We make small motors in volume, and our customer who builds sandblast cabinets wants a new suction unit for the dust extractor: a mains motor and blower in one, about 200,000 a year. It sits on the clean side of the filter, inlet down, inside the extractor's housing, which brings the switch, fuse and earth wire. It has to pull at least 20 kPa with the hose blocked and move at least 40 l/s with the inlet open. It gets 230 V, 50 Hz and may draw 1,400 W at most. People run these for an hour at a stretch and block the hose all the time, so that mustn't cook it. Filters also tear, and blast dust must not get into the motor's works.

The space is 165 mm across and 200 mm long, and the unit should stay under 3 kg. It draws through an 80 mm hole in a flat sheet-metal plate that can be 1 mm out of true, and it has to seal there. The extractor holds it with four 4.2 mm tapping screws, evenly spaced on a 114 mm circle and driven from the motor side. A 12 mm test finger must not reach anything turning through the air openings in the motor's free end.

Anything that wears out in normal use should last 500 hours, and the owner should be able to change it with a screwdriver and no soldering iron. Dedicated tools are fine at this volume, but there's no welding on the final line, and I don't want anyone fitting or shimming by hand.

**Design reasoning**

**Speed comes first**

The blocked hose sets the blower. A closed-off wheel gives about ½ρu² at tip speed u, and I allow a quarter of that for leakage and losses. One wheel making 20 kPa would need u = √(2 × 20,000 / (1.2 × 0.75)) = 211 m/s. Two in series need 149 m/s each.

An induction motor on 50 Hz cannot pass 3,000 rpm, where 149 m/s means a wheel 0.95 m across. Gearing one up would break the 3 kg limit, because a 1.2 kW induction motor alone weighs several times that. So I take a series-wound commutator motor that turns above 20,000 rpm on mains, with the wheels on its own shaft. The price is brushes, and those become the wearing part that the brief wants to last 500 hours.

One wheel or two? The wheel needs about 15 mm a side for the air passage, wall and outlets, so 165 mm allows 135 mm of wheel. A single one would have to reach 29,800 rpm, with 1.76 times the disc stress of a 159 m/s wheel. Two 120 mm wheels can turn slower. A third stage would add 25 mm to a 179 mm unit and overrun the 200 mm length.

I expect 25,300 rpm sealed, so u = 2,649 × 0.060 = 159 m/s. Two stages then give 2 × 0.5 × 1.2 × 159² × 0.75 = 23 kPa at full density. Suction thins the air by about a tenth on average, which leaves 20.5 kPa, and heat takes more.

**Two airs kept apart**

Sending the working air through the motor would save a fan. But a blocked hose would then stop the cooling, and a torn filter would put grit on the commutator. I keep the streams apart. A 58 mm fan at the free end draws room air through a cap, over commutator, brushes and coils, and out past the stator's flats. It turns fastest when the hose is blocked.

The working air enters a 40 mm eye, passes the first wheel, and returns inward between eight fixed vanes to the second. It leaves through 45 louvres round the shell, which add only 3.2 mm to its radius. Each eye has a bell-mouth lip that dips into a neck on its wheel, 1 mm clear all round, so that less air leaks back.

Where the shaft passes between the two sides, a PTFE washer grips a 12 mm spacer by 0.2 mm on diameter. The spacer's 24 mm flange turns 1 mm from the bracket and throws dust outward ahead of that lip.

**The rotor**

Both wheels overhang the main bearing, which keeps a bearing and its struts out of the inlet. The shaft is C45, 12 mm through the armature and 8 mm in two 608 bearings. The main bearing is pressed and locates the rotor. The other slides in its seat against a wave washer, so heat and tolerances need no shimming.

An M8 nut clamps wheels, spacers and the main bearing's inner ring against a shaft shoulder. At 6 N m beyond the drag of its nylon insert it pulls about 6 / (0.2 × 0.008) = 3,750 N. On the smallest face, the shaft's shoulder, about 4.8 mm in mean radius, friction of 0.15 carries 2.7 N m against a working torque of 0.5 N m. The fan's M6 thread is left-hand, so both nuts tighten under drive.

Each wheel is two 0.8 mm discs of 5052-H32 aluminium with six vanes staked between them. Rim speed puts about 0.83 × 2,700 × 159² = 57 MPa in a plain disc. Tab slots and vane load raise that, so the wheels need an overspeed test.

**The motor and its brushes**

The armature is 48 mm across with a 0.5 mm air gap, in a 37 mm stack. The field has two coils of 132 turns, and the armature has 24 coils of 18 turns on 24 bars. At an expected 5.6 A the input cannot exceed 230 × 5.6 = 1,290 W.

The carbons are 6.5 x 10.5 x 28 mm and wear down to 6 mm. That leaves 22 mm, or 0.044 mm an hour over 500 hours. A long, soft spring, 75 mm free, holds 3 N on a new carbon and still about 1.95 N on a worn one. Each carbon runs in a brass guide inside a plastic holder. A key under the holder takes the push and pull, and a strap with two M3 screws keeps the key in its pocket. The field connects through a blade pushed in between guide and holder, so it comes out without solder.

**Two brackets, two materials**

The fan-end bracket carries stator, main bearing, shell and the extractor's screws. I choose BMC, a glass-filled thermoset. It insulates the metal shell from the stator, and it does not creep away from a pressed bearing as a thermoplastic would when hot. It is compression moulded with draft and walls of about 3 mm, then turned on the bearing seat, stator collar and shell spigot.

The commutator bracket is die-cast A380. It carries heat away from the brushes and gives the extractor an earth point. Its bearing seat and two locating pegs are milled, and the pegs drop into holes in the stator stack. That holds the air gap without hand fitting. Two 4.2 x 60 mm tapping bolts clamp the stack between the brackets, with 14 mm of thread in the BMC.

**Making the rest**

At this volume the laminations, discs, vanes, fan, straps, guides and blades all come from dies. The shell is two drawn cups of galvanised steel with outside corner radii of four sheet thicknesses. With no welding on the line, each cup is pressed on 0.09 mm tight and staked at six places. Cap and brush holders are injection moulded in flame-retardant grades. Bearings, carbons with their springs, screws, nuts, washers and cable ties are bought.

Assembly builds up from the fan-end bracket:

1. Seal, washer and main bearing go in, then the armature, the wound field, wave washer, commutator bracket and bolts.
2. On the other side go the inner spacer, second wheel, stage spacer, louvred cup with its return vanes, first wheel, washer, nut and inlet cover.
3. Brush holders, straps, fan and cap follow, and last the foam ring.

**Check against the brief**

- Sealed vacuum, 20 kPa: not shown, to be tested. The 20.5 kPa rests on guessed losses and cool air; if hot air falls short, the wheels need more speed or diameter.
- Open flow, 40 l/s: about 45 l/s estimated, to be tested.
- Input, 1,400 W: 1,290 W at most if the current is as expected; to be tested.
- Space, 165 x 200 mm: met, at 150 mm over the louvres and 179 mm with the foam uncompressed.
- Mass, 3 kg: met, at about 2.4 kg; confirm on the first units.
- Blocked hose: cooling does not depend on the working air, but much of some 600 W heats the air shut in the blower. The temperature rise over an hour is to be worked out and tested; if too high, the motor needs a thermal cut-out.
- Dust: the streams are separate inside the unit, but the life of the PTFE lip is to be tested.
- Plate 1 mm out of true: to be tested. The foam is 5 mm thick and must be squeezed by a third, or 1.7 mm, which leaves 0.7 mm at the lowest place. Its 90 mm bore clears the 80 mm hole.
- Four screws on 114 mm: met, with cored 3.6 mm pilots facing the motor side.
- Test finger: to be tested. The cap's slots are 5.2 mm at their widest and keep it off the fan, and its centre is closed. In a cap 2 mm shorter, with a 7.5 mm hole there, the finger's tip, 4 mm in radius, would enter by 4 − √(4² − 3.75²) = 2.6 mm and touch the shaft, whose end would turn 2.5 mm behind the outer face. Closing the hole at that length would leave only 0.7 mm between wall and shaft. So the cap's outer face stands 4.5 mm beyond the shaft's end, and its 1.8 mm wall stays 2.7 mm clear. The cap must pass the finger before release. So must the gaps beside the brush holders, where the cap stops 32.5 mm short of the stator; if the commutator can be reached, the cap must come lower there.
- Wear, 500 hours: to be tested. The brushes may lose 0.044 mm an hour. The PTFE lip and the bearings are beyond a screwdriver, so their life must be worked out too; a lip that keeps wearing must become a gap seal.
- Brush change: met. Unhook the cap, undo two screws a side, lift the holder off its seat, slide it out and prise out the blade.
- 200,000 a year, no welding or hand fitting on the final line: met by the joints chosen. Among the stations to tool are one that lances the louvres and one that skims the commutator on the wound armature.

Some weak spots stay open. The iron is worked close to saturation to keep the stator small, so the current could come out higher than planned; past 1,400 W, the stack must grow. I estimate about 8 V in the coil that a brush shorts, which will cause some sparking and may shorten brush life. Below 500 hours, the armature needs more bars and fewer turns a coil. Finally, the extractor must squeeze the foam, cover the live parts and keep the exhaust away from the cooling slots, or a torn filter puts dust in the motor. The customer has yet to confirm all three.

design.py (build123d, millimetres) builds the pieces and their assembly, and ends with product, the parts list, where each made piece names the folder of its shop programs. Its other words: bodies: what moves as one, the first standing still; joins: how the copies of a body hold; joints: a tree, each at 0 in the pose drawn; flexible: thin and springy; order: each copy with the way it comes from, and how far; show: about six seconds of the product at work; stands: false if it is held, hung or bolted down; mounted: what a wall, door or bench holds; part_of: the larger machine; in_place: wound, tied or threaded where it sits; yearly: how many are made in a year; spec: the ratings, loads, sizes and flows of such a product; harnesses: wires and cables with their ends, holds and runs, cut to length. Part 1 of 2:

FILE: design.py
"""Two-stage peripheral bypass vacuum motor, 230 V 1200 W.

Motor frame: Z runs along the shaft toward the inlet, from the stator's commutator face;
the brushes lie on X and the poles on Y. The rotor turns right-handed about Z.
"""
import math

from build123d import *


DRAFT = 1
SHEET = 0.8  # thickness of cups, discs, vanes and straps

# Windings: about 1160 W, 20,800 rpm and 45 l/s open; 25,300 rpm and 23 kPa sealed.
# The armature's coils are hooked to commutate 7.5 degrees before the neutral line.
FIELD_TURNS, FIELD_WIRE, ARMATURE_TURNS, ARMATURE_WIRE = 132, 0.8, 18, 0.69
AMPS, LEAD_AMPS = 5.6, 6.4  # what it draws with the inlet open, and what leads and links are sized for

# Stator
STACK, STATOR_FLAT, STATOR_R = 37, 36.5, 45.3
GROOVE_TOP, GROOVE_FLOOR, GROOVE_DEEP = 10, 6.6, 2.8
NICK_AT = 38
ARMATURE_R, AIR_GAP = 24, 0.5
FIELD_SLOT, POLE_TIP = [(28.5, 13), (28.5, 28.5, 11), (11.6, 28.5, 2.5), (22.5, 13)], (20.6, 11.9)
FIELD_LINER = [(28.5, 11), *FIELD_SLOT[1:3], (23.9, 11)]
FILM, PAPER, LINER_OUT = 0.25, 0.18, 2.5  # slot insulation of field and armature, and how far it stands out of a core
COIL_R, COIL_THICK, COIL_OUT, COIL_FROM = 31, 10, 15, 13.5
BOLT_X, BOLT_D, BOLT_LONG, BOLT_HOLE, BOLT_PILOT, BOLT_SEAT = 31, 4.2, 60, 4.5, 3.6, -9
BOLT_HEAD, YOKE_BOSS = 8, 5  # the yoke swells round each bolt to carry the flux past its hole
PEG_X, PEG_Y, PEG_HOLE, PEG_PLAY, PEG_LONG = 31.5, 27.5, 4, 0.06, 3  # two pegs centre the commutator bracket on the stack

# Rotor
SHAFT_D, JOURNAL_D, FAN_THREAD, TIGHT = 12, 8, 6, 0.01
BEARING_D, BEARING_W, TOP_SHOULDER, MAIN_SHOULDER = 22, 7, -37, 57
SHAFT_TOP, FAN_SHOULDER, THREAD_FROM, SHAFT_END = -59.5, -51, 98.5, 110.5
JOURNAL_K5, IMPELLER_SEAT, JOURNAL_END, CHAMFER = JOURNAL_D + 0.006, JOURNAL_D - 0.01, MAIN_SHOULDER + BEARING_W + 1, 0.5
SOCKET, SOCKET_DEEP, SOCKET_PILOT, SOCKET_DRILLED = 4.05, 5, 4.1, 6.5  # for a 4 mm hexagon key, ISO 2936
MAIN_BORE, TOP_BORE = BEARING_D - 0.04, BEARING_D + 0.02  # 608 seats: the main one pressed, the top one sliding
WAVE_FREE, WAVE_HIGH, SHIM = 2.2, 1.2, 0.5
SEAL_BORE, SEAL_D, SEAL_THICK = SHAFT_D - 0.2, BEARING_D - 0.2, 0.5
SLOTS, SLOT_MOUTH, SLOT_TOP, SLOT_FLOOR, WEDGE, WEDGE_W = 12, 2.4, 22.6, 13, 0.35, 7.9
ROTOR_SLOT = [(SLOT_TOP, 4.55, 0.5), (SLOT_FLOOR, 2, 0.7), (SLOT_FLOOR, -2, 0.7), (SLOT_TOP, -4.55, 0.5)]
ROTOR_LINER = [(SLOT_TOP, SLOT_MOUTH / 2), *ROTOR_SLOT, (SLOT_TOP, -SLOT_MOUTH / 2)]  # its lips line the tooth tips and lap the wedge: 3 of creepage
STAR, SLEEVE_R, SLEEVE_LAP, WINDING_OUT, WINDING_R = 1.5, 7.5, 3, 12.5, 21.5
BARS, BAR_GAP, COMMUTATOR_R, HUB_R, COMMUTATOR_Z, COMMUTATOR_LONG = 24, 0.5, 14, 12, -32, 19
BAR_ROOT = [(10.2, 0.6), (10.5, 0.85), (11.3, 0.45), (HUB_R, 0.45)]  # half of the dovetail
TANG, TANG_W, TANG_LONG = 0.8, 1.4, 2.4
BUSH_BORE, BUSH_D, BUSH_LONG = 11, 14, 12
BUSH_SEAT, BUSH_SHOULDER = BUSH_BORE + 0.03, COMMUTATOR_Z + COMMUTATOR_LONG - SLEEVE_LAP

# Fan-end bracket, from the stator's seat
COLLAR_TOP, COLLAR_R, FACE, BEAD, RIM, BRACKET_R = -1.5, 47.7, 5, 18, 20.5, 70.3
SPIGOT_END, LEAD_IN, BRACKET_WALL, WELL_FLOOR = 25, (0.4, 1), 3, 27.5
NOTCHES, NOTCH_W, NOTCH_FROM = 6, 12, 62
MOUNT_R, MOUNT_AT, MOUNT_HOLE = 57, 35, 3.6
MOUNT_DEEP, PILOT_DEEP = 10, 18
MARKS_AT, MARK_D, MARK_DEEP = (22.5, 77.5), 6.5, 0.2  # ejector marks, on the circle of the mounting holes
MAIN_MOUTH, MAIN_SEAT = MAIN_SHOULDER - STACK - CHAMFER, MAIN_SHOULDER + BEARING_W + SHIM + SEAL_THICK - STACK
COLLAR_BORE = 2 * STATOR_R + 0.08

# Fan shell
SHELL_R, CUP_CORNER, SEAM = 71.8, 3.2, 75
SHELL_TIGHT = 0.09  # cup on bracket, and cover on cup
STAKE_W, STAKE_LONG, STAKE_DEEP = 3, 1.5, 0.7  # six round each rim, which hold a cup that is drawn slack
LOUVRES, LOUVRE_AT, LOUVRE_Z, LOUVRE_HIGH, LOUVRE_R, LOUVRE_LONG = 45, 70, 9.3, 3.2, 5.4, 8.4
LOUVRE_THINS = 0.65  # what stretching leaves of the sheet's thickness
EYE, LIP, LIP_BEND = 40, 2.8, 1.8  # each stage's inlet is a bell mouth that dips into the impeller's neck
GASKET_R, GASKET_THICK = 68, 5
GASKET_BORE = 90

# Impellers and return stage
IMPELLER_Z, STAGE_PITCH = 72.5, 25
EYE_NECK, EYE_GAP = 2, 1  # the neck runs this near to both lip and floor
IMPELLER_EYE = EYE + 2 * (SHEET + EYE_GAP)
TAB, TAB_PLAY = 3, 0.1
TAB_HEAD = (1.8, 3.6, 0.5)
TAB_LONG = SHEET + math.prod(TAB_HEAD) / (SHEET * TAB)
IMPELLER = dict(count=6, rim=60, centre=26, radius=42, start=28, span=91, high=7, tabs=(0.1, 0.41, 0.69, 0.94))
RETURN = dict(count=8, rim=64.5, centre=36, radius=31, start=42, span=103, high=9.5, tabs=(0.14, 0.39, 0.89))
SPACER_R, SPACER_BORE, SPACER_FLANGE, WAIST_R = 12, 8.05, 4, 6.5

# Brush sets
BRUSH_Z, CASE_FROM, CASE_END, CASE_HIGH, CASE_HALF, CASE_WALL = -23, 21, 57.5, 15.4, 6.7, 1.8
LEDGE, LEDGE_DEEP = 2, 0.8
KEY_X, KEY, KEY_PLAY = 39.5, (4, 7, 1.8), 0.2  # the case's key, which sits in a pocket of its seat
CARBON, SPRING_FREE = (28, 6.5, 10.5), 75
BRASS, GUIDE_FROM, GUIDE_SEAM, TERMINAL = 0.4, 16, 0.2, 0.6
GUIDE_Y, GUIDE_Z = CARBON[1] / 2 + 0.1 + BRASS, CARBON[2] / 2 + 0.1 + BRASS
GUIDE_END = CASE_END - CASE_WALL - TERMINAL
CONTACT_THICK, CONTACT_HALF, CONTACT_FROM, CONTACT_END = 0.3, 2.5, 18, 32.5
BARREL_R, BARREL_TURN, BARREL_LEG = 0.6, 270, 0.4
CONTACT_ROOM, CONTACT_BOW = 0.6, 0.5
CONTACT = [(CONTACT_FROM, 0), (22, 0, 5), (26.7, CONTACT_BOW, 5), (31.4, 0, 5), (CONTACT_END, 0)]
BARB = [(23.5, CONTACT_HALF), (23.5, CONTACT_HALF + 0.3), (25.5, CONTACT_HALF)]
CASE_TOP, CASE_SEAT = BRUSH_Z - CASE_HIGH / 2, BRUSH_Z + CASE_HIGH / 2
STRAP_X, STRAP_Y, STRAP_Z, STRAP_W, STRAP_HALF, STRAP_HOLE, STRAP_CORNER = 38, 12.5, -20.5, 10, 16.5, 3.4, 1.5
STRAP_PINCH = 0.3  # the strap is this much too low, so that its screws bed it on a case of any height
STRAP_HIGH, STRAP_LEG = STRAP_Z - CASE_TOP - STRAP_PINCH, CASE_HALF + 0.15
STRAP = [(-STRAP_HALF, 0), (-STRAP_LEG, 0, 2 * SHEET), (-STRAP_LEG, STRAP_HIGH, SHEET),
         (STRAP_LEG, STRAP_HIGH, SHEET), (STRAP_LEG, 0, 2 * SHEET), (STRAP_HALF, 0)]

# Commutator bracket, heights above its feet
LEG_X, LEG_SIDE, FOOT_HIGH, BOSS_FROM, BOSS_R = 34, 23, 6, 5, 3.8
POST_AT, POST_TOP, POST_R = (34.3, 21.8), 44, 4.1
EARTH_AT, EARTH_FROM, EARTH_TOP = (39.5, -21.3), 15, 24
EARTH_ARM = [(37.5, -13), (41.2, -13), (42.8, -21), (38, -21)]
LUG_W, LUG_LONG, CORED, PANEL_X, PANEL_W = 6, 2.5, 3.6, 38, 12
SEAT_FROM, SEAT_END, CORBEL = BOLT_X, 44.5, (8, 12.8)  # the brush case's seat reaches past both edges of its strap
CORED_DEEP, TAPPED_DEEP = 10, 9
HOUSING_TOP, HOUSING_R = 47.5, 14.5
ARM = [(0, 0), (0, 44), (32.2, 44, 14), (32.7, 20), (40, 20), (40, 0)]
DOME = [(0, 0), (25.3, 0), (23.5, 29, 3), (17, 35.5, 3), (0, 35.5)]  # room for the winding and the commutator
TOP_SEAT = BEARING_W + WAVE_HIGH - TOP_SHOULDER

# Cooling fan
BLADES, FAN_BORE, FAN_HUB_R, FAN_R, SPOKE, BLADE_ANGLE, BLADE_BEND, FAN_SHEET = 7, 6.05, 11.5, 28.5, 3, 30, 1, 1.2
WING = [(17, 0), (FAN_R, 0), (26.7, 7), (25, 7), (17, 3.2)]  # from the end of its bend

# Cooling cap
CAP_TOP, CAP_RIM, CAP_R, CAP_WALL, GRILLE_R = -64, -32.5, 36.5, 1.8, 32.5  # its closed middle clears the shaft's end by 2.7
SHROUD_DEEP = 10
SKIRT_R, SKIRT_FROM, SKIRT_SHOULDER, SKIRT_END, SKIRT_HALF = 40, -46, -40.5, -1.5, 27.5
VENTS, VENT_AT, VENT_SLANT, VENT_IN, VENT_OUT = 17, 90, 29, (15.6, 0.9), (28.6, 2.6)
EAR_Y, EAR_THICK, EAR_OUT, EAR_TOP, EAR_FOOT, FINGER = 7.7, 2.3, 49, -41, -27, 3
HOOK_Z, HOOK_Y, HOOK_LONG = BRUSH_Z + LEDGE, 6, 3

CUP_Z, NECK_R = STACK + RIM, SHELL_R - SHEET + SHELL_TIGHT / 2
CUP_FLOOR = IMPELLER_Z + IMPELLER["high"] + 3 * SHEET + EYE_NECK + EYE_GAP
COVER_FLOOR = CUP_FLOOR + STAGE_PITCH
AXIS_HEIGHT = SHELL_R + LOUVRE_HIGH
UP = (Align.CENTER, Align.CENTER, Align.MIN)
DOWN = (Align.CENTER, Align.CENTER, Align.MAX)


def polar(radius, angle):
    return radius * math.cos(math.radians(angle)), radius * math.sin(math.radians(angle))


def both_sides(corners):
    """Half an outline and its mirror image across X."""
    return corners + [(x, -y, *radius) for x, y, *radius in reversed(corners)]


def rounded_line(corners, close):
    """A line through corners (x, y) or (x, y, radius)."""
    wire = Wire.make_polygon([c[:2] for c in corners], close=close)
    with BuildLine() as line:
        add(wire)
        for x, y, radius in (c for c in corners if len(c) == 3):
            fillet(line.vertices().sort_by_distance((x, y))[0], radius)
    return line.wire()


def outline(corners):
    face = Face(rounded_line(corners, True))
    return face if face.normal_at().Z > 0 else Face(rounded_line(corners[::-1], True))


def turned(corners):
    """An outline (r, z) revolved about Z."""
    with BuildPart() as body:
        with BuildSketch(Plane.XZ):
            add(outline(corners))
        revolve(axis=Axis.Z)
    return body.part


def folded(corners, thick):
    """The section of a bent strip, whose material lies left of the line."""
    with BuildSketch() as section:
        with BuildLine():
            add(rounded_line(corners, False))
            offset(amount=thick, side=Side.LEFT)
        make_face()
    return section.sketch


def ring(bore, outside, high):
    with BuildPart() as body:
        Cylinder(outside / 2, high, align=UP)
        Hole(bore / 2)
    return body.part


# ---------------------------------------------------------------- field

def make_stator_core():
    with BuildPart() as core:
        with BuildSketch():
            Circle(STATOR_R)
            Rectangle(2 * STATOR_FLAT, 2 * STATOR_FLAT, mode=Mode.INTERSECT)
            Circle(ARMATURE_R + AIR_GAP, mode=Mode.SUBTRACT)
            with PolarLocations(0, 2):
                add(outline(both_sides(FIELD_SLOT[1:] + [POLE_TIP])), mode=Mode.SUBTRACT)
                floor = STATOR_FLAT - GROOVE_DEEP
                add(outline([(GROOVE_TOP, STATOR_FLAT), (-GROOVE_TOP, STATOR_FLAT), (-GROOVE_FLOOR, floor), (GROOVE_FLOOR, floor)]), mode=Mode.SUBTRACT)
            for at in (NICK_AT, -NICK_AT):
                with PolarLocations(STATOR_R, 4, at):
                    Circle(0.5, mode=Mode.SUBTRACT)
            with PolarLocations(BOLT_X, 2):
                Circle(YOKE_BOSS)
                Circle(BOLT_HOLE / 2, mode=Mode.SUBTRACT)
            with Locations((PEG_X, PEG_Y), (-PEG_X, -PEG_Y)):
                Circle(PEG_HOLE / 2, mode=Mode.SUBTRACT)
        extrude(amount=STACK)
    return core.part


def slot_liner(slot, thick):
    with BuildPart() as liner:
        extrude(folded(slot, thick), amount=STACK + 2 * LINER_OUT, dir=(0, 0, 1))
    return liner.part


def make_field_liner():
    return slot_liner(FIELD_LINER, FILM)


def make_field_coil():
    """Two sides in the slots, and two ends arched over the armature; its middle lies at z = 0."""
    long = STACK + 2 * COIL_OUT
    with BuildSketch() as slots:
        add(outline(FIELD_SLOT))
        offset(amount=-FILM)
        mirror(about=Plane.YZ)
    with BuildPart() as coil:
        with BuildSketch(Plane.XZ):
            with Locations((COIL_R, 0)):
                RectangleRounded(COIL_THICK, long, 4)
        revolve(axis=Axis.Z, revolution_arc=180)
        with BuildSketch(Plane.XZ.offset(-COIL_FROM)):
            RectangleRounded(2 * (FIELD_SLOT[0][0] - FILM), long + 2, 12)
        extrude(amount=-COIL_R, mode=Mode.INTERSECT)
        with BuildSketch():
            Circle(STATOR_R)
            add(slots.sketch, mode=Mode.SUBTRACT)
        extrude(amount=STACK / 2 + LINER_OUT, both=True, mode=Mode.SUBTRACT)
    return coil.part


def make_coil_tie():
    """Cable tie 2.5 x 100, drawn tight round a coil's end."""
    half, high = COIL_THICK / 2 + 0.03, COIL_OUT - LINER_OUT
    bundle = outline([(-half, 0), (half, 0), (half, high, 4), (-half, high, 4)])
    with BuildPart() as tie:
        with BuildSketch(Plane.YZ):
            add(bundle)
            offset(amount=1)
            add(bundle, mode=Mode.SUBTRACT)
        extrude(amount=1.25, both=True)
        with BuildSketch(Plane.XZ.offset(-half)):
            with Locations((0, 1)):
                RectangleRounded(4.7, 5, 1)
        extrude(amount=-3.6)
    return tie.part


# ---------------------------------------------------------------- armature

def make_shaft():
    """Two journals for 608 bearings, M8 for the impellers and M6 left-hand for the cooling fan: both tighten under drive. A key in its end holds it for both nuts."""
    steps = ((FAN_THREAD, SHAFT_TOP, FAN_SHOULDER), (JOURNAL_K5, FAN_SHOULDER, JOURNAL_END), (BUSH_SEAT, TOP_SHOULDER, BUSH_SHOULDER),
             (SHAFT_D, BUSH_SHOULDER, MAIN_SHOULDER), (IMPELLER_SEAT, JOURNAL_END, THREAD_FROM), (JOURNAL_D, THREAD_FROM, SHAFT_END))
    floor = SHAFT_END - SOCKET_DRILLED
    with BuildPart() as shaft:
        for d, start, end in steps:
            with Locations((0, 0, start)):
                Cylinder(d / 2, end - start, align=UP)
        ends = [face for face in shaft.faces().filter_by(Plane.XY) if round(face.center().Z, 1) in (SHAFT_TOP, TOP_SHOULDER, MAIN_SHOULDER, SHAFT_END)]
        chamfer([face.outer_wire().edge() for face in ends], CHAMFER)
        add(turned([(0, SHAFT_END), (SOCKET_PILOT / 2, SHAFT_END), (SOCKET_PILOT / 2, floor), (0, floor - 0.3 * SOCKET_PILOT)]), mode=Mode.SUBTRACT)
        with BuildSketch(Plane.XY.offset(SHAFT_END)):
            RegularPolygon(SOCKET / 2, 6, major_radius=False)
        extrude(amount=-SOCKET_DEEP, mode=Mode.SUBTRACT)
    return shaft.part


def armature_section(radius, bore):
    with BuildSketch() as section:
        Circle(radius)
        Circle(bore / 2, mode=Mode.SUBTRACT)
        with PolarLocations(0, SLOTS):
            add(outline(ROTOR_SLOT), mode=Mode.SUBTRACT)
        with PolarLocations(SLOT_TOP, SLOTS):
            Rectangle(6, SLOT_MOUTH, mode=Mode.SUBTRACT)
    return section.sketch


def make_armature_core():
    with BuildPart() as core:
        extrude(armature_section(ARMATURE_R, SHAFT_D - TIGHT), amount=STACK)
    return core.part


def make_end_insulator():
    """Its sleeve stands past the winding, for creepage to the shaft."""
    bore, long = SHAFT_D + 0.1, WINDING_OUT + SLEEVE_LAP
    with BuildPart() as star:
        extrude(armature_section(ARMATURE_R - 0.4, bore), amount=STAR)
        add(turned([(bore / 2, STAR), (SLEEVE_R, STAR), (SLEEVE_R - 0.15, long), (bore / 2 + 0.15, long)]))
    return star.part


def make_armature_liner():
    return slot_liner(ROTOR_LINER, PAPER)


def make_slot_wedge():
    with BuildPart() as wedge:
        Box(WEDGE_W, STACK + 2 * LINER_OUT, WEDGE, align=UP)
    return wedge.part


def make_armature_winding():
    bar_end = COMMUTATOR_Z + COMMUTATOR_LONG
    with BuildSketch() as slot:
        add(outline(ROTOR_SLOT))
        offset(amount=-PAPER)
        split(bisect_by=Plane.YZ.offset(SLOT_TOP - PAPER - WEDGE), keep=Keep.BOTTOM)
    with BuildPart() as winding:
        add(turned([(SLEEVE_R, -LINER_OUT), (SLEEVE_R, -WINDING_OUT), (WINDING_R, -WINDING_OUT, 5), (WINDING_R, -LINER_OUT)]))
        mirror(about=Plane.XY.offset(STACK / 2))
        with BuildSketch(Plane.XY.offset(-LINER_OUT)):
            with PolarLocations(0, SLOTS):
                add(slot.sketch)
        extrude(amount=STACK + 2 * LINER_OUT)
        with Locations((0, 0, bar_end - 2 * TANG)):  # the coil ends, looped round the tangs
            add(ring(2 * COMMUTATOR_R, 2 * (COMMUTATOR_R + TANG), 3))
        with Locations((0, 0, bar_end)), PolarLocations(COMMUTATOR_R, BARS):
            Box(3, TANG_W, TANG, align=DOWN, mode=Mode.SUBTRACT)
    return winding.part


def bar_section():
    """A wedge of drawn copper with a dovetail root."""
    with BuildSketch() as section:
        Circle(COMMUTATOR_R)
        Circle(HUB_R, mode=Mode.SUBTRACT)
        with Locations((BAR_GAP / 2 / math.sin(math.pi / BARS), 0)):
            add(outline([(0, 0), polar(20, -180 / BARS), polar(20, 180 / BARS)]), mode=Mode.INTERSECT)
        add(outline(both_sides(BAR_ROOT)))
    return section.sketch


def make_commutator_bar():
    with BuildPart() as bar:
        with Locations((COMMUTATOR_R + TANG / 2, 0, COMMUTATOR_LONG)):  # the tang, folded over the wire
            Box(3 * TANG, TANG_W, TANG, align=DOWN)
            with Locations((TANG, 0)):
                Box(TANG, TANG_W, TANG_LONG, align=DOWN)
        extrude(bar_section(), amount=COMMUTATOR_LONG)
        with Locations((COMMUTATOR_R - TANG / 2, 0, COMMUTATOR_LONG - TANG)):  # the groove that it is skived from
            Box(TANG, TANG_W, TANG_LONG + TANG, align=DOWN, mode=Mode.SUBTRACT)
    return bar.part


def make_commutator_bush():
    """Knurled and moulded into the hub; it takes the press fit, which the phenolic would not bear."""
    return ring(BUSH_BORE, BUSH_D, BUSH_LONG)


def make_commutator_hub():
    """It clears the shaft at its outer end, and laps the end insulator's sleeve at the other."""
    section, seat = bar_section(), BUSH_SHOULDER - COMMUTATOR_Z
    bore, bush, start = BUSH_BORE / 2 + 0.3, BUSH_D / 2, seat - BUSH_LONG
    with BuildPart() as hub:
        Cone(HUB_R + 0.5, HUB_R + 0.3, COMMUTATOR_LONG, align=UP)
        add(turned([(0, 0), (bore + 0.1, 0), (bore, start), (bush, start), (bush, seat), (SLEEVE_R + 0.1, seat),
                    (SLEEVE_R + 0.2, COMMUTATOR_LONG), (0, COMMUTATOR_LONG)]), mode=Mode.SUBTRACT)
        with BuildSketch():
            with PolarLocations(0, BARS):
                add(section)
        extrude(amount=COMMUTATOR_LONG, mode=Mode.SUBTRACT)
    return hub.part


# ---------------------------------------------------------------- brackets

def stake_pockets():
    """Each notch runs on under the cup's rim, which is staked into it."""
    with BuildPart() as pockets:
        with BuildSketch(Plane.XY.offset(RIM - 1)):
            with PolarLocations(SHELL_R, NOTCHES):
                Rectangle(4, 2 * STAKE_W)
        extrude(amount=STAKE_LONG + 1, taper=3 * DRAFT)
    return pockets.part


def make_fan_end_bracket(stock=0):
    """With stock: as moulded, before spigot, collar and bearing seat are turned and the bolt holes are drilled."""
    spigot, under, well = NECK_R + stock, WELL_FLOOR + BRACKET_WALL, STATOR_R - 0.4
    seat, collar = MAIN_BORE / 2 - stock, COLLAR_BORE / 2 - stock
    with BuildPart() as notches:
        with BuildSketch(Plane.XY.offset(RIM)):
            with PolarLocations(NOTCH_FROM + 10, NOTCHES):
                SlotOverall(20, NOTCH_W)
        extrude(amount=-RIM, taper=-DRAFT)
        add(turned([(0, FACE + 1), (BRACKET_R - 1.9, FACE + 1, 6), (BRACKET_R - 1.6, RIM), (0, RIM)]), mode=Mode.SUBTRACT)
    with BuildPart() as bracket:
        add(turned([(7, MAIN_SEAT), (seat - stock / 2, MAIN_SEAT), (seat, MAIN_MOUTH + CHAMFER), (seat + CHAMFER, MAIN_MOUTH), (14.8, MAIN_MOUTH), (15, WELL_FLOOR, 1.5),
                    (well - 0.5, WELL_FLOOR, 1.5), (well, 0), (collar, 0), (collar, COLLAR_TOP), (COLLAR_R, COLLAR_TOP), (COLLAR_R + 0.3, FACE),
                    (BRACKET_R, FACE, 8), (BRACKET_R + 0.3, BEAD), (SHELL_R, BEAD, 0.8), (SHELL_R + 0.1, RIM), (spigot + stock / 4, RIM),
                    (spigot, SPIGOT_END - LEAD_IN[1]), (spigot - LEAD_IN[0], SPIGOT_END), (66.3, SPIGOT_END), (65.9, FACE + BRACKET_WALL + 0.5, 4.5),
                    (well + BRACKET_WALL, FACE + BRACKET_WALL + 0.5, 1.5), (well + BRACKET_WALL - 0.5, under, 4), (7, under)]))
        add([notches.part, stake_pockets()], mode=Mode.SUBTRACT)
        with BuildSketch():  # bolt bosses and corner ribs, on which the stator sits
            with PolarLocations(BOLT_X + 3.5, 2):
                SlotOverall(17, 10)
            with PolarLocations(STATOR_R - 3, 2):
                Rectangle(8, 4)
            with PolarLocations(STATOR_R - 3, 4, 45):
                Rectangle(8, 2.5)
        extrude(amount=WELL_FLOOR + 0.5, taper=-DRAFT * 0.6)
        with BuildSketch(Plane.XY.offset(1)):  # finger guards in the cooling air's way out
            with GridLocations(8.5, 2 * (STATOR_R - 2.4), 3, 2):
                Rectangle(2.6, 5.6)
        extrude(amount=WELL_FLOOR - 0.5, taper=-DRAFT * 0.6)
        with Locations((0, 0, FACE)), PolarLocations(MOUNT_R, 4, MOUNT_AT):  # for the extractor's 4.2 tapping screws
            with Locations((0, 0, 1)):
                Cone(4.3, 4, MOUNT_DEEP + 1.5, align=UP)
            Cone(MOUNT_HOLE / 2, MOUNT_HOLE / 2 - 0.1, MOUNT_DEEP, align=UP, mode=Mode.SUBTRACT)
        for start in MARKS_AT:
            with Locations((0, 0, FACE)), PolarLocations(MOUNT_R, 4, start):
                Cylinder(MARK_D / 2, MARK_DEEP, align=UP, mode=Mode.SUBTRACT)
        if not stock:
            with PolarLocations(BOLT_X, 2):
                Cylinder(BOLT_PILOT / 2, PILOT_DEEP, align=UP, mode=Mode.SUBTRACT)
    return bracket.part


def make_commutator_bracket(stock=0):
    """With stock: as cast, before the bearing seat and the pegs are machined and the holes are drilled."""
    seat, peg = TOP_BORE / 2, (PEG_HOLE - PEG_PLAY) / 2
    with BuildPart() as brush_seat:  # a raised panel on the leg, corbelled out under the brush case
        with BuildSketch():
            with Locations(((SEAT_FROM + SEAT_END) / 2, 0)):
                Rectangle(SEAT_END - SEAT_FROM, PANEL_W)
            with Locations(((SEAT_FROM + STATOR_FLAT) / 2, 0)):
                Rectangle(STATOR_FLAT - SEAT_FROM, 2 * STRAP_Y - BOSS_R)
        extrude(amount=-CASE_SEAT, taper=DRAFT)
        with BuildSketch(Plane.XZ):
            add(outline([(PANEL_X, 0), (PANEL_X + 0.3, CORBEL[0], 2), (SEAT_END, CORBEL[1]), (SEAT_END, 0)]))
        extrude(amount=PANEL_W, both=True, mode=Mode.SUBTRACT)
    with BuildPart() as earth_arm:  # the lead passes under it
        with BuildSketch(Plane.XY.offset(BOSS_FROM)):
            add(outline(EARTH_ARM))
        extrude(amount=EARTH_FROM + 4 - BOSS_FROM, taper=1.5 * DRAFT)
        with BuildSketch(Plane.YZ):
            add(outline([(-16.3, 0), (-17, EARTH_FROM), (-30, EARTH_FROM), (-30, 0)]))
        extrude(amount=STATOR_R, mode=Mode.SUBTRACT)
    with BuildPart() as side:
        with BuildSketch():  # two arms, with the brush between them
            with Locations((19, 8.9), (19, -8.9)):
                Rectangle(33, 4.4)
        extrude(amount=HOUSING_TOP, taper=DRAFT)
        with BuildSketch(Plane.XZ):
            add(outline(ARM))
        extrude(amount=STRAP_Y, both=True, mode=Mode.INTERSECT)
        with BuildSketch():  # the leg
            add(outline([(LEG_X, -STRAP_Y - 4), (LEG_X, LEG_SIDE), (STATOR_FLAT, LEG_SIDE), (STATOR_FLAT, -STRAP_Y - 4)]))
        extrude(amount=-CASE_SEAT, taper=DRAFT)
        with BuildSketch():  # feet: one out to the stator's corner, one under the post
            add(outline([(31, -10), (35.6, -10), (35.6, -27.9), (27, -STATOR_FLAT), (22.5, -STATOR_FLAT), (22.5, -34.3), (31, -27, 3)]))
            with Locations((POST_AT[0], POST_AT[1] - 0.6)):
                Rectangle(8.6, 9.8)
        extrude(amount=FOOT_HIGH, taper=DRAFT)
        with Locations((PEG_X, -PEG_Y)):
            Cone(peg + 1, peg + 0.8, FOOT_HIGH, align=UP)
            add(turned([(0, 0), (peg + 1.5 * stock, 0), (peg + stock, CHAMFER + stock - PEG_LONG), (peg - CHAMFER, -PEG_LONG), (0, -PEG_LONG)]))
        with BuildSketch():  # the bolt's pad
            with Locations((BOLT_X, 0)):
                Rectangle(10, 16)
        extrude(amount=-BOLT_SEAT, taper=2 * DRAFT)
        with BuildSketch():
            with Locations(POST_AT):
                Circle(POST_R)
        extrude(amount=POST_TOP, taper=DRAFT)
        with BuildSketch(Plane.XY.offset(BOSS_FROM)):
            with Locations((STRAP_X, STRAP_Y), (STRAP_X, -STRAP_Y)):
                Circle(BOSS_R)
        extrude(amount=-STRAP_Z - BOSS_FROM, taper=1.5 * DRAFT)
        add([earth_arm.part, brush_seat.part])
        with BuildSketch(Plane.XY.offset(EARTH_FROM)):
            with Locations(EARTH_AT):
                Circle(BOSS_R)
        extrude(amount=EARTH_TOP - EARTH_FROM, taper=1.5 * DRAFT)
        with BuildSketch():  # the lug that leads it on over the stator's side
            with Locations((PANEL_X, 0)):
                Rectangle(PANEL_X - STATOR_FLAT - 0.2, LUG_W, align=(Align.MAX, Align.CENTER))
        lug = extrude(amount=-LUG_LONG, taper=3, mode=Mode.PRIVATE)
        add(lug.fillet(2, lug.edges().filter_by(Axis.X).group_by(Axis.Z)[0]))
        with BuildSketch(Plane.XY.offset(-CASE_SEAT - KEY[2] - 0.3)):  # the key's pocket
            with Locations((KEY_X, 0)):
                Rectangle(KEY[0] + KEY_PLAY, KEY[1] + KEY_PLAY)
        extrude(amount=KEY[2] + 0.3, taper=-2 * DRAFT, mode=Mode.SUBTRACT)
        with Locations((BOLT_X, 0, -BOLT_SEAT)):  # room for the bolt's head
            Cone(BOLT_HEAD / 2 + 0.3, BOLT_HEAD / 2 + 0.6, BOLT_SEAT - CASE_SEAT, align=UP, mode=Mode.SUBTRACT)
        with Locations((*POST_AT, POST_TOP), (*EARTH_AT, EARTH_TOP)):  # cored for M4 thread-forming screws
            Cone(CORED / 2 - 0.15, CORED / 2 + 0.15, CORED_DEEP, align=DOWN, mode=Mode.SUBTRACT)
        if not stock:
            with Locations((BOLT_X, 0)):
                Hole(BOLT_HOLE / 2)
            with Locations((STRAP_X, STRAP_Y, -STRAP_Z), (STRAP_X, -STRAP_Y, -STRAP_Z)):  # M3
                Cylinder(1.5, TAPPED_DEEP, align=DOWN, mode=Mode.SUBTRACT)
                Cylinder(1.25, TAPPED_DEEP + 2, align=DOWN, mode=Mode.SUBTRACT)
    with BuildPart() as bracket:
        with PolarLocations(0, 2):
            add(side.part)
        add(turned([(0, HOUSING_TOP), (HOUSING_R - 0.4, HOUSING_TOP, 1.5), (HOUSING_R, 35), (0, 35)]))
        add(turned(DOME), mode=Mode.SUBTRACT)
        add(turned([(0, HOUSING_TOP), (7.8, HOUSING_TOP), (8, TOP_SEAT), (seat - 2 * stock, TOP_SEAT), (seat - stock, 35), (0, 35)]), mode=Mode.SUBTRACT)
    return bracket.part


# ---------------------------------------------------------------- brush sets

def make_brush_case():
    """Along X, closed at the outer end; the cap's hooks catch under the ledge on each side."""
    half, floor = CASE_HIGH / 2, CASE_END - CASE_WALL
    edge = [(4.7, -half), (CASE_HALF, -1), (CASE_HALF, LEDGE), (CASE_HALF - LEDGE_DEEP, LEDGE), (CASE_HALF - LEDGE_DEEP, half)]
    section = outline(edge + [(-y, z) for y, z in reversed(edge)])
    with BuildPart() as bore:  # the guide is tight in its last 3 mm and between its crush ribs
        for depth, taper in ((3, 0), (-floor, -DRAFT * 0.55)):
            with BuildSketch(Plane.YZ.offset(floor - 3)):
                RectangleRounded(2 * GUIDE_Y - 0.06, 2 * GUIDE_Z - 0.06, 2 * BRASS)
            extrude(amount=depth, taper=taper)
        with BuildSketch(Plane.YZ):
            for ribs in (GridLocations(2 * (GUIDE_Y + 0.6), 1, 2, 1), GridLocations(3, 2 * (GUIDE_Z + 0.6), 2, 2)):
                with ribs:
                    RegularPolygon(0.6, 4)
        extrude(amount=floor, mode=Mode.SUBTRACT)
        with BuildSketch(Plane.YZ.offset(CONTACT_END + 0.2)):  # the blade's groove
            with Locations((0, -GUIDE_Z)):
                Rectangle(2 * CONTACT_HALF + 0.1, 2 * CONTACT_ROOM - 0.1)
        extrude(amount=-CONTACT_END, taper=-DRAFT * 0.55)
    with BuildPart() as case:
        for end in (CASE_FROM, CASE_END):
            with BuildSketch(Plane.YZ.offset(KEY_X)):
                add(section)
            extrude(amount=end - KEY_X, taper=DRAFT * 0.55)
        with Locations(((SEAT_FROM + SEAT_END) / 2, 0, half)):  # its sole has no draft
            Box(SEAT_END - SEAT_FROM, PANEL_W - 1, 1, align=DOWN)
        with Locations((KEY_X, 0, half)):
            Box(*KEY, align=UP)
        add(bore.part, mode=Mode.SUBTRACT)
        with Locations((CASE_END, 0, 6)):  # the slit is blind, so that nothing live lies open behind it
            Box(1, 7, 0.5, mode=Mode.SUBTRACT)
        with Locations((CASE_END, 0, 3)):
            Box(0.5, 8, 3, mode=Mode.SUBTRACT)
    return case.part


def make_brush_guide():
    with BuildPart() as guide:
        with BuildSketch(Plane.YZ.offset(GUIDE_FROM)):
            RectangleRounded(2 * GUIDE_Y, 2 * GUIDE_Z, 2 * BRASS)
            RectangleRounded(2 * (GUIDE_Y - BRASS), 2 * (GUIDE_Z - BRASS), BRASS, mode=Mode.SUBTRACT)
            with Locations((0, GUIDE_Z)):
                Rectangle(GUIDE_SEAM, 3 * BRASS, mode=Mode.SUBTRACT)
        extrude(amount=GUIDE_END - GUIDE_FROM)
    return guide.part


def make_brush_contact():
    """A bowed, barbed blade, crimped on the field's link. It pushes in between guide and case, and is prised out by its barrel."""
    with BuildPart() as contact:
        with BuildSketch(Plane.XZ):
            add(folded(CONTACT, CONTACT_THICK))
        extrude(amount=2 * CONTACT_HALF, both=True)
        with BuildSketch():
            add(outline(both_sides([(CONTACT_FROM, CONTACT_HALF), *BARB, (CONTACT_END, CONTACT_HALF)])))
        extrude(amount=2, both=True, mode=Mode.INTERSECT)
        revolve(contact.faces().sort_by(Axis.X)[0], Axis((CONTACT_FROM, 0, CONTACT_THICK + BARREL_R), (0, 1, 0)), BARREL_TURN)
        extrude(contact.faces().filter_by(Plane.XY).sort_by(Axis.Z)[-1], amount=BARREL_LEG)
    return contact.part


def make_brush_strap():
    with BuildPart() as strap:
        with BuildSketch(Plane.YZ):
            add(folded(STRAP, SHEET))
        extrude(amount=STRAP_W / 2, both=True)
        corners = strap.edges().filter_by(Axis.Z).group_by(Axis.Y)
        fillet(corners[0] + corners[-1], STRAP_CORNER)
        with GridLocations(1, 2 * STRAP_Y, 1, 2):
            Hole(STRAP_HOLE / 2)
    return strap.part


CARBON_END = COMMUTATOR_R - 0.5 + CARBON[0]


def make_carbon():
    with BuildPart() as carbon:
        with Locations((CARBON_END - CARBON[0] / 2, 0)):
            Box(*CARBON)
        chamfer(carbon.edges().filter_by(Axis.X), 0.4)
        Hole(COMMUTATOR_R)
    return carbon.part


def make_brush_spring():
    """It presses a new carbon with 3 N, and one worn to 6 long with 1.95 N: 44 to 29 kPa."""
    wire, coils = 0.4, 25
    rise = GUIDE_END - CARBON_END - wire
    with BuildPart() as spring:
        with BuildLine():
            coil = Helix(rise / coils, rise, 2.95, center=(CARBON_END + wire / 2, 0, 0), direction=(1, 0, 0))
        with BuildSketch(Plane(origin=coil @ 0, z_dir=coil % 0)):
            Circle(wire / 2)
        sweep(is_frenet=True)
    return spring.part


def make_brush_braid():
    with BuildPart() as braid:
        with BuildSketch(Plane.YZ.offset(CARBON_END)):
            Circle(0.8)
        extrude(amount=GUIDE_END - CARBON_END)
    return braid.part


def make_brush_terminal():
    with BuildPart() as terminal:
        with BuildSketch(Plane.YZ.offset(GUIDE_END)):
            RectangleRounded(2 * GUIDE_Y - 0.1, 2 * GUIDE_Z - 0.1, 0.8)
        extrude(amount=TERMINAL)
    return terminal.part


# ---------------------------------------------------------------- blower

def tab_places(vane):
    """Where a vane's tabs stand, about the centre of its arc."""
    return [Rot(Z=180 - vane["start"] - f * vane["span"]) * Pos(vane["radius"], 0) for f in vane["tabs"]]


def vane_places(vane):
    return PolarLocations(vane["centre"], vane["count"]).local_locations


def slot_places(vane):
    return [place * tab for place in vane_places(vane) for tab in tab_places(vane)]


def curved_vane(vane, staked):
    """A curved strip with tabs on each edge, which are crushed to heads outside the discs."""
    with BuildPart() as strip:
        with BuildSketch(Plane.XZ.rotated((0, 0, 180 - vane["start"] - vane["span"]))):
            with Locations((vane["radius"], vane["high"] / 2)):
                Rectangle(SHEET, vane["high"])
        revolve(axis=Axis.Z, revolution_arc=vane["span"])
        with Locations(*tab_places(vane)), Locations(Pos(Z=vane["high"]), Rot(X=180)):
            Box(SHEET, TAB, SHEET if staked else TAB_LONG, align=UP)
            if staked:
                with Locations((0, 0, SHEET)):
                    Box(*TAB_HEAD, align=UP)
    return strip.part


def make_impeller_vane(staked=True):
    return curved_vane(IMPELLER, staked)


def make_return_vane(staked=True):
    return curved_vane(RETURN, staked)


def slotted_disc(bore, vane):
    with BuildPart() as disc:
        with BuildSketch():
            Circle(vane["rim"])
            Circle(bore / 2, mode=Mode.SUBTRACT)
            with Locations(*slot_places(vane)):
                Rectangle(SHEET + TAB_PLAY, TAB + TAB_PLAY, mode=Mode.SUBTRACT)
        extrude(amount=SHEET)
    return disc.part


DISC_BORE, RETURN_BORE = JOURNAL_D + 0.01, 2 * SPACER_R + 2


def make_impeller_back_disc():
    return slotted_disc(DISC_BORE, IMPELLER)


def make_impeller_front_disc():
    with BuildPart() as disc:
        add(slotted_disc(IMPELLER_EYE, IMPELLER))
        add(ring(IMPELLER_EYE, IMPELLER_EYE + SHEET, SHEET + EYE_NECK))
    return disc.part


def make_return_disc():
    return slotted_disc(RETURN_BORE, RETURN)


def bell_mouth(floor, inset):
    """The dish in the middle of a cup's floor, whose bottom is punched out to leave the lip."""
    return [(EYE / 2 + inset, floor, LIP_BEND - inset), (EYE / 2 + inset, floor - LIP), (0, floor - LIP)]


def cup_form(inset):
    """The louvred cup's outside (inset 0) or inside (inset SHEET): stepped down where the cover goes on."""
    r, deep, step = SHELL_R - inset, CUP_FLOOR - CUP_Z - inset, SEAM - CUP_Z - inset / 5
    neck = NECK_R - inset
    return turned([(0, 0), (r, 0), (r, step - 2), (neck, step), (neck, deep, CUP_CORNER - inset), *bell_mouth(deep, inset)])


def louvre_hoods(inset):
    """Half domes round the cup, their mouths facing the way that the air swirls."""
    with BuildPart() as hood:
        with BuildSketch():
            Ellipse(LOUVRE_R - inset, LOUVRE_LONG - inset)
            Rectangle(LOUVRE_R, LOUVRE_LONG, align=Align.MAX, mode=Mode.INTERSECT)
        revolve(axis=Axis.Y)
    return [Pos(Z=LOUVRE_Z) * place * hood.part for place in PolarLocations(AXIS_HEIGHT - LOUVRE_R, LOUVRES, LOUVRE_AT).local_locations]


def stakes(radius, z, inset):
    """The dents that the staking punches leave in a wall's outside (inset 0) or inside."""
    r = radius - inset
    with BuildPart() as dent:
        with BuildSketch(Plane.XZ):
            add(outline([(r - STAKE_DEEP, z), (r + STAKE_DEEP, z + 2 * STAKE_LONG), (r + STAKE_DEEP, z - 1), (r - STAKE_DEEP, z - 0.1 - inset / 2)]))
        extrude(amount=(STAKE_W + inset) / 2, both=True)
    return [place * dent.part for place in PolarLocations(0, NOTCHES).local_locations]


def make_louvred_cup(drawn_only=False):
    with BuildPart() as cup:
        for inset, mode in ((0, Mode.ADD), (SHEET, Mode.SUBTRACT)):
            wall = Rot(Z=LOUVRE_AT + 0.3) * cup_form(inset)
            if drawn_only:
                add(wall, mode=mode)
            else:
                add(wall - stakes(SHELL_R, 0, inset) - stakes(NECK_R, SEAM - CUP_Z, inset), mode=mode)
                add(louvre_hoods(inset * LOUVRE_THINS), mode=mode)
        Hole(EYE / 2)
        with BuildSketch(Plane.XY.offset(CUP_FLOOR - CUP_Z)):
            with Locations(*slot_places(RETURN)):
                Rectangle(SHEET + TAB_PLAY, TAB + TAB_PLAY)
        extrude(amount=-SHEET, mode=Mode.SUBTRACT)
    return cup.part


def cover_form(inset):
    r, deep = SHELL_R - inset, COVER_FLOOR - SEAM - inset
    return turned([(0, 0), (r, 0), (r, deep, CUP_CORNER - inset), *bell_mouth(deep, inset)])


def make_inlet_cover(drawn_only=False):
    with BuildPart() as cover:
        for inset, mode in ((0, Mode.ADD), (SHEET, Mode.SUBTRACT)):
            add(cover_form(inset) if drawn_only else cover_form(inset) - stakes(SHELL_R, 0, inset), mode=mode)
        Hole(EYE / 2)
    return cover.part


def make_gasket():
    return ring(GASKET_BORE, 2 * GASKET_R, GASKET_THICK)


INNER_SPACER_LONG = IMPELLER_Z - MAIN_SHOULDER - BEARING_W
STAGE_SPACER_LONG = STAGE_PITCH - SHEET


def make_bearing_seal():
    """A dry lip, clamped under the bearing's washer; it beds in on the inner spacer and keeps the working air off the bearing."""
    return ring(SEAL_BORE, SEAL_D, SEAL_THICK)


def make_inner_spacer():
    """Its flange runs 1 from the bracket, and slings dust away from the seal."""
    with BuildPart() as spacer:
        Cylinder(SHAFT_D / 2, INNER_SPACER_LONG, align=UP)
        with Locations((0, 0, INNER_SPACER_LONG)):
            Cylinder(SPACER_R, SPACER_FLANGE, align=DOWN)
        Hole(SPACER_BORE / 2)
    return spacer.part


def make_stage_spacer():
    """Waisted, to turn the air into the second eye."""
    long, bore = STAGE_SPACER_LONG, SPACER_BORE / 2
    with BuildPart() as spacer:
        with BuildSketch(Plane.XZ):
            with BuildLine():
                waist = ThreePointArc((SPACER_R, SPACER_FLANGE), (WAIST_R, long / 2), (SPACER_R, long - SPACER_FLANGE))
                Polyline(waist @ 1, (SPACER_R, long), (bore, long), (bore, 0), (SPACER_R, 0), waist @ 0)
            make_face()
        revolve(axis=Axis.Z)
    return spacer.part


# ---------------------------------------------------------------- cooling

def make_cooling_fan():
    """A star of spokes. Each has a leading wing bent toward the cap and a trailing one bent away, so that it pulls straight on its root."""
    bend = Axis((0, SPOKE, -BLADE_BEND), (-1, 0, 0))
    with BuildPart() as blade:
        with BuildSketch(Plane.XZ.offset(-SPOKE)):
            with Locations(WING[0]):
                Rectangle(FAN_R - WING[0][0], FAN_SHEET, align=Align.MIN)
        revolve(axis=bend, revolution_arc=BLADE_ANGLE)
        extrude(outline(WING).translate((0, SPOKE)).rotate(bend, BLADE_ANGLE), amount=FAN_SHEET)
        add(blade.part.rotate(Axis((0, 0, FAN_SHEET / 2), (1, 0, 0)), 180))
        with Locations((FAN_R / 2, 0)):
            Box(FAN_R, 2 * SPOKE, FAN_SHEET, align=UP)
    with BuildPart() as fan:
        Cylinder(FAN_HUB_R, FAN_SHEET, align=UP)
        with PolarLocations(0, BLADES):
            add(blade.part)
        Hole(FAN_BORE / 2)
    return fan.part


def skirt_form(inset):
    """The cap's wall where it swells over the field coils: its outside (inset 0) or inside."""
    r, lift = SKIRT_R - inset, inset / 3
    return turned([(0, SKIRT_FROM - 3), (CAP_R - 2 - inset, SKIRT_FROM - 3 + lift), (r - 0.5, SKIRT_SHOULDER + lift, 6 - inset), (r + 0.2, SKIRT_END), (0, SKIRT_END)])


def skirt_span():
    """The slice of the cap that the two skirts take up."""
    with BuildPart() as span:
        with BuildSketch(Plane.XY.offset(CAP_RIM)):
            Rectangle(2 * SKIRT_HALF, 3 * SKIRT_R)
        extrude(amount=SKIRT_END - CAP_RIM, both=True, taper=DRAFT)
    return span.part


def cap_room():
    """The inside of the cap: the fan's shroud, the barrel, and the hollows of both skirts."""
    inner, shroud = CAP_R - CAP_WALL, CAP_TOP + SHROUD_DEEP + CAP_WALL
    edge = [(SKIRT_HALF - CAP_WALL - 0.3, SKIRT_FROM - 3), (SKIRT_HALF - CAP_WALL, CAP_RIM), (SKIRT_R, CAP_RIM), (SKIRT_R, 0)]
    with BuildPart() as room:
        add(skirt_form(CAP_WALL))
        with BuildSketch(Plane.XZ):
            add(outline(edge + [(-x, z) for x, z in reversed(edge)]))
        extrude(amount=SKIRT_R, both=True, mode=Mode.INTERSECT)
        add(turned([(0, CAP_TOP + CAP_WALL), (GRILLE_R - CAP_WALL, CAP_TOP + CAP_WALL), (GRILLE_R - CAP_WALL + 0.2, shroud, 1),
                    (inner + 0.1, shroud, 0.8), (inner + 0.4, CAP_RIM), (0, CAP_RIM)]))
    return room.part


def make_cooling_cap():
    inner, groove = CAP_R - CAP_WALL, CAP_TOP + SHROUD_DEEP
    with BuildPart() as latch:  # two ears with hooked fingers, and a stop that rests on the brush case
        tip = HOOK_Z + HOOK_LONG
        with BuildSketch(Plane.XY.offset(CAP_RIM)):
            with Locations((EAR_OUT, EAR_Y + EAR_THICK)):
                Rectangle(FINGER, 2 * EAR_THICK, align=Align.MAX)
        extrude(amount=tip - CAP_RIM, taper=DRAFT * 0.6)
        with BuildSketch(Plane.YZ):
            add(outline([(0, CAP_RIM), (EAR_Y, CAP_RIM), (EAR_Y - 0.2, HOOK_Z), (HOOK_Y, HOOK_Z), (HOOK_Y, HOOK_Z + 0.5), (EAR_Y - 0.3, tip), (0, tip)]))
        extrude(amount=EAR_OUT, mode=Mode.SUBTRACT)
        for start, end in ((inner - 1, EAR_TOP), (CAP_R - 0.5, EAR_FOOT)):
            with BuildSketch(Plane.XY.offset(CAP_RIM)):
                with Locations((start, EAR_Y)):
                    Rectangle(EAR_OUT - start, EAR_THICK, align=Align.MIN)
            extrude(amount=end - CAP_RIM, taper=DRAFT * 0.6)
        fillet(latch.edges().filter_by(Axis.Y).group_by(Axis.Z)[0].sort_by(Axis.X)[-1], 4)
        mirror(about=Plane.XZ)
        with Locations((inner + 4.5, 0, EAR_TOP + 1.5)):
            Box(11, 2 * EAR_Y + 1, CAP_WALL, align=UP)
        with BuildSketch(Plane.XY.offset(EAR_TOP + 1.5)):
            with Locations((EAR_OUT - FINGER - 0.5, 0)):
                Rectangle(2.2, 2 * HOOK_Y - 0.6)
        extrude(amount=CASE_TOP - EAR_TOP - 1.4, taper=DRAFT)
    with BuildSketch() as vent:
        ends = [Vector(polar(VENT_IN[0], VENT_SLANT)), Vector(VENT_OUT[0], 0)]
        across = (ends[1] - ends[0]).normalized().rotate(Axis.Z, 90)
        Polygon(ends[0] - across * VENT_IN[1], ends[1] - across * VENT_OUT[1], ends[1] + across * VENT_OUT[1], ends[0] + across * VENT_IN[1], align=None)
        for end, (_, radius) in zip(ends, (VENT_IN, VENT_OUT)):
            with Locations(end):
                Circle(radius)
    with BuildPart() as cap:
        add(turned([(0, CAP_TOP), (GRILLE_R, CAP_TOP, 0.5), (GRILLE_R + 0.2, groove), (inner - 0.1, groove), (inner + 0.1, CAP_TOP, 0.5),
                    (CAP_R, CAP_TOP, 1), (CAP_R + 0.4, CAP_RIM), (0, CAP_RIM)]))
        add(skirt_form(0) & skirt_span())
        with PolarLocations(0, 2):
            add(latch.part)
        add(cap_room(), mode=Mode.SUBTRACT)
        with BuildSketch(Plane.XY.offset(CAP_TOP)):
            with PolarLocations(0, VENTS, VENT_AT):
                add(vent.sketch)
        extrude(amount=CAP_WALL, mode=Mode.SUBTRACT)
    return cap.part


# ---------------------------------------------------------------- standard parts

def make_wave_washer():
    wave = (WAVE_HIGH - 0.3) / 2
    rims = [Edge.make_spline([(*polar(d / 2, a), wave + wave * math.cos(math.radians(3 * a))) for a in range(0, 360, 10)], periodic=True) for d in (17.8, 21.6)]
    with BuildPart() as washer:
        extrude(Face.make_surface_from_curves(*rims), amount=0.3, dir=(0, 0, 1))
    return washer.part


def nut(thread, flats, high, collar):
    """A hexagon with a round flange or locking collar."""
    with BuildPart() as body:
        with BuildSketch():
            RegularPolygon(flats / 2, 6, major_radius=False)
        extrude(amount=high)
        add(turned(collar))
        Hole(thread / 2)
    return body.part


def pan_screw(d, long, head, high):
    with BuildPart() as screw:
        add(turned([(0, -long), (d / 2, -long), (d / 2, 0), (head / 2, 0), (head / 2, high, 0.6 * high), (0, high)]))
        for plane in (Plane.XZ, Plane.YZ):  # cross recess
            with BuildSketch(plane):
                add(outline([(-0.55 * d, high), (-0.15 * d, 0.3 * high), (0.15 * d, 0.3 * high), (0.55 * d, high)]))
            extrude(amount=0.12 * d, both=True, mode=Mode.SUBTRACT)
    return screw.part


# ---------------------------------------------------------------- assembly

MOTOR = Plane((0, 0, AXIS_HEIGHT), x_dir=(0, 1, 0), z_dir=(1, 0, 0)).location
FIRST_STAGE = IMPELLER_Z + STAGE_PITCH


def level(z):
    return MOTOR * Pos(Z=z)


def around(count, z):
    return [level(z) * Rot(Z=360 / count * i) for i in range(count)]

if __name__ == "__main__":
    field_liner, field_coil, coil_tie = make_field_liner(), make_field_coil(), make_coil_tie()
    end_insulator, armature_liner, slot_wedge, bar = make_end_insulator(), make_armature_liner(), make_slot_wedge(), make_commutator_bar()
    case, guide, contact, strap = make_brush_case(), make_brush_guide(), make_brush_contact(), make_brush_strap()
    carbon, spring, braid, terminal = make_carbon(), make_brush_spring(), make_brush_braid(), make_brush_terminal()
    back_disc, front_disc, vane, return_vane = make_impeller_back_disc(), make_impeller_front_disc(), make_impeller_vane(), make_return_vane()
    inner_ring, outer_ring = ring(JOURNAL_D, 12.5, BEARING_W), ring(13, BEARING_D, BEARING_W)
    bolt, screw = pan_screw(BOLT_D, BOLT_LONG, BOLT_HEAD, 3.5), pan_screw(3, 8, 5.6, 2.4)
    stages, bearings, brushes = (FIRST_STAGE, IMPELLER_Z), (MAIN_SHOULDER, TOP_SHOULDER - BEARING_W), around(2, BRUSH_Z)
    flip = Rot(X=180)
    assembly = Compound(children=[
        level(STACK) * make_fan_end_bracket(),  # Fan-end bracket-1
        level(0) * make_stator_core(),  # Stator core-1
        *[pole * Rot(Y=turn) * Pos(Z=-STACK / 2 - LINER_OUT) * field_liner for pole in around(2, STACK / 2) for turn in (0, 180)],  # Field liner
        *[pole * field_coil for pole in around(2, STACK / 2)],  # Field coil
        *[pole * Pos(Y=COIL_R) * coil_tie for pole in around(2, STACK + LINER_OUT)],  # Coil tie
        level(0) * flip * make_commutator_bracket(),  # Commutator bracket-1
        *[side * Pos(BOLT_X) * flip * bolt for side in around(2, BOLT_SEAT)],  # Through-bolt
        level(0) * make_shaft(),  # Shaft-1
        level(0) * make_armature_core(),  # Armature core-1
        *[end * end_insulator for end in (level(0) * flip, level(STACK))],  # End insulator
        *[slot * armature_liner for slot in around(SLOTS, -LINER_OUT)],  # Armature liner
        *[slot * Pos(SLOT_TOP - PAPER - WEDGE) * Plane.YZ.location * slot_wedge for slot in around(SLOTS, STACK / 2)],  # Slot wedge
        level(0) * make_armature_winding(),  # Armature winding-1
        level(BUSH_SHOULDER - BUSH_LONG) * make_commutator_bush(),  # Commutator bush-1
        level(COMMUTATOR_Z) * make_commutator_hub(),  # Commutator hub-1
        *[place * bar for place in around(BARS, COMMUTATOR_Z)],  # Commutator bar
        *[level(z) * inner_ring for z in bearings],  # Bearing inner ring
        *[level(z) * outer_ring for z in bearings],  # Bearing outer ring
        level(MAIN_SHOULDER + BEARING_W) * ring(15, 21, SHIM),  # Bearing washer-1
        level(MAIN_SHOULDER + BEARING_W + SHIM) * make_bearing_seal(),  # Bearing seal-1
        level(-TOP_SEAT) * make_wave_washer(),  # Wave washer-1
        *[side * case for side in brushes],  # Brush case
        *[side * guide for side in brushes],  # Brush guide
        *[side * flip * Pos(Z=GUIDE_Z) * contact for side in brushes],  # Brush contact
        *[side * carbon for side in brushes],  # Carbon brush
        *[side * spring for side in brushes],  # Brush spring
        *[side * braid for side in brushes],  # Brush braid
        *[side * terminal for side in brushes],  # Brush terminal
        *[side * Pos(STRAP_X) * flip * strap for side in around(2, STRAP_Z)],  # Brush strap
        *[side * Pos(STRAP_X, y) * flip * screw for side in around(2, STRAP_Z - SHEET) for y in (STRAP_Y, -STRAP_Y)],  # Strap screw
        level(FAN_SHOULDER - FAN_SHEET) * make_cooling_fan(),  # Cooling fan-1
        level(FAN_SHOULDER - FAN_SHEET) * flip * nut(FAN_THREAD, 10, 6, [(0, 0), (7.1, 0), (7.1, 1.1), (0, 4)]),  # Fan nut-1
        level(0) * make_cooling_cap(),  # Cooling cap-1
        level(MAIN_SHOULDER + BEARING_W) * make_inner_spacer(),  # Inner spacer-1
        *[level(z) * back_disc for z in stages],  # Impeller back disc
        *[level(z + SHEET) * place * vane for z in stages for place in vane_places(IMPELLER)],  # Impeller vane
        *[level(z + SHEET + IMPELLER["high"]) * front_disc for z in stages],  # Impeller front disc
        level(IMPELLER_Z + SHEET) * make_stage_spacer(),  # Stage spacer-1
        level(FIRST_STAGE + SHEET) * ring(8.4, 24, 2),  # Impeller washer-1
        level(FIRST_STAGE + SHEET + 2) * nut(JOURNAL_D, 13, 6.8, [(0, 6.8), (6.1, 6.8), (5.2, 9.2), (0, 9.2)]),  # Impeller nut-1
        level(CUP_Z) * make_louvred_cup(),  # Louvred cup-1
        *[level(CUP_FLOOR) * place * return_vane for place in vane_places(RETURN)],  # Return vane
        level(CUP_FLOOR + RETURN["high"]) * make_return_disc(),  # Return disc-1
        level(SEAM) * make_inlet_cover(),  # Inlet cover-1
        level(COVER_FLOOR) * make_gasket(),  # Gasket-1
    ])


def at(x, y, z, side=1):
    """A point of the motor frame in the product's; side -1 is the same point half a turn round."""
    return [z, side * x, side * y + AXIS_HEIGHT]


def copies(name, count, first=1):
    return [f"{name}-{i}" for i in range(first, first + count)]


def made(name, material, finish, **words):
    return {name: {"folder": name.lower().replace(" ", "_").replace("-", "_"), "material": material, "finish": finish, **words}}


def put(what, way=None, travel=0):
    return {"put": [what] if isinstance(what, str) else what, **({"from": way, "travel": travel} if way else {})}
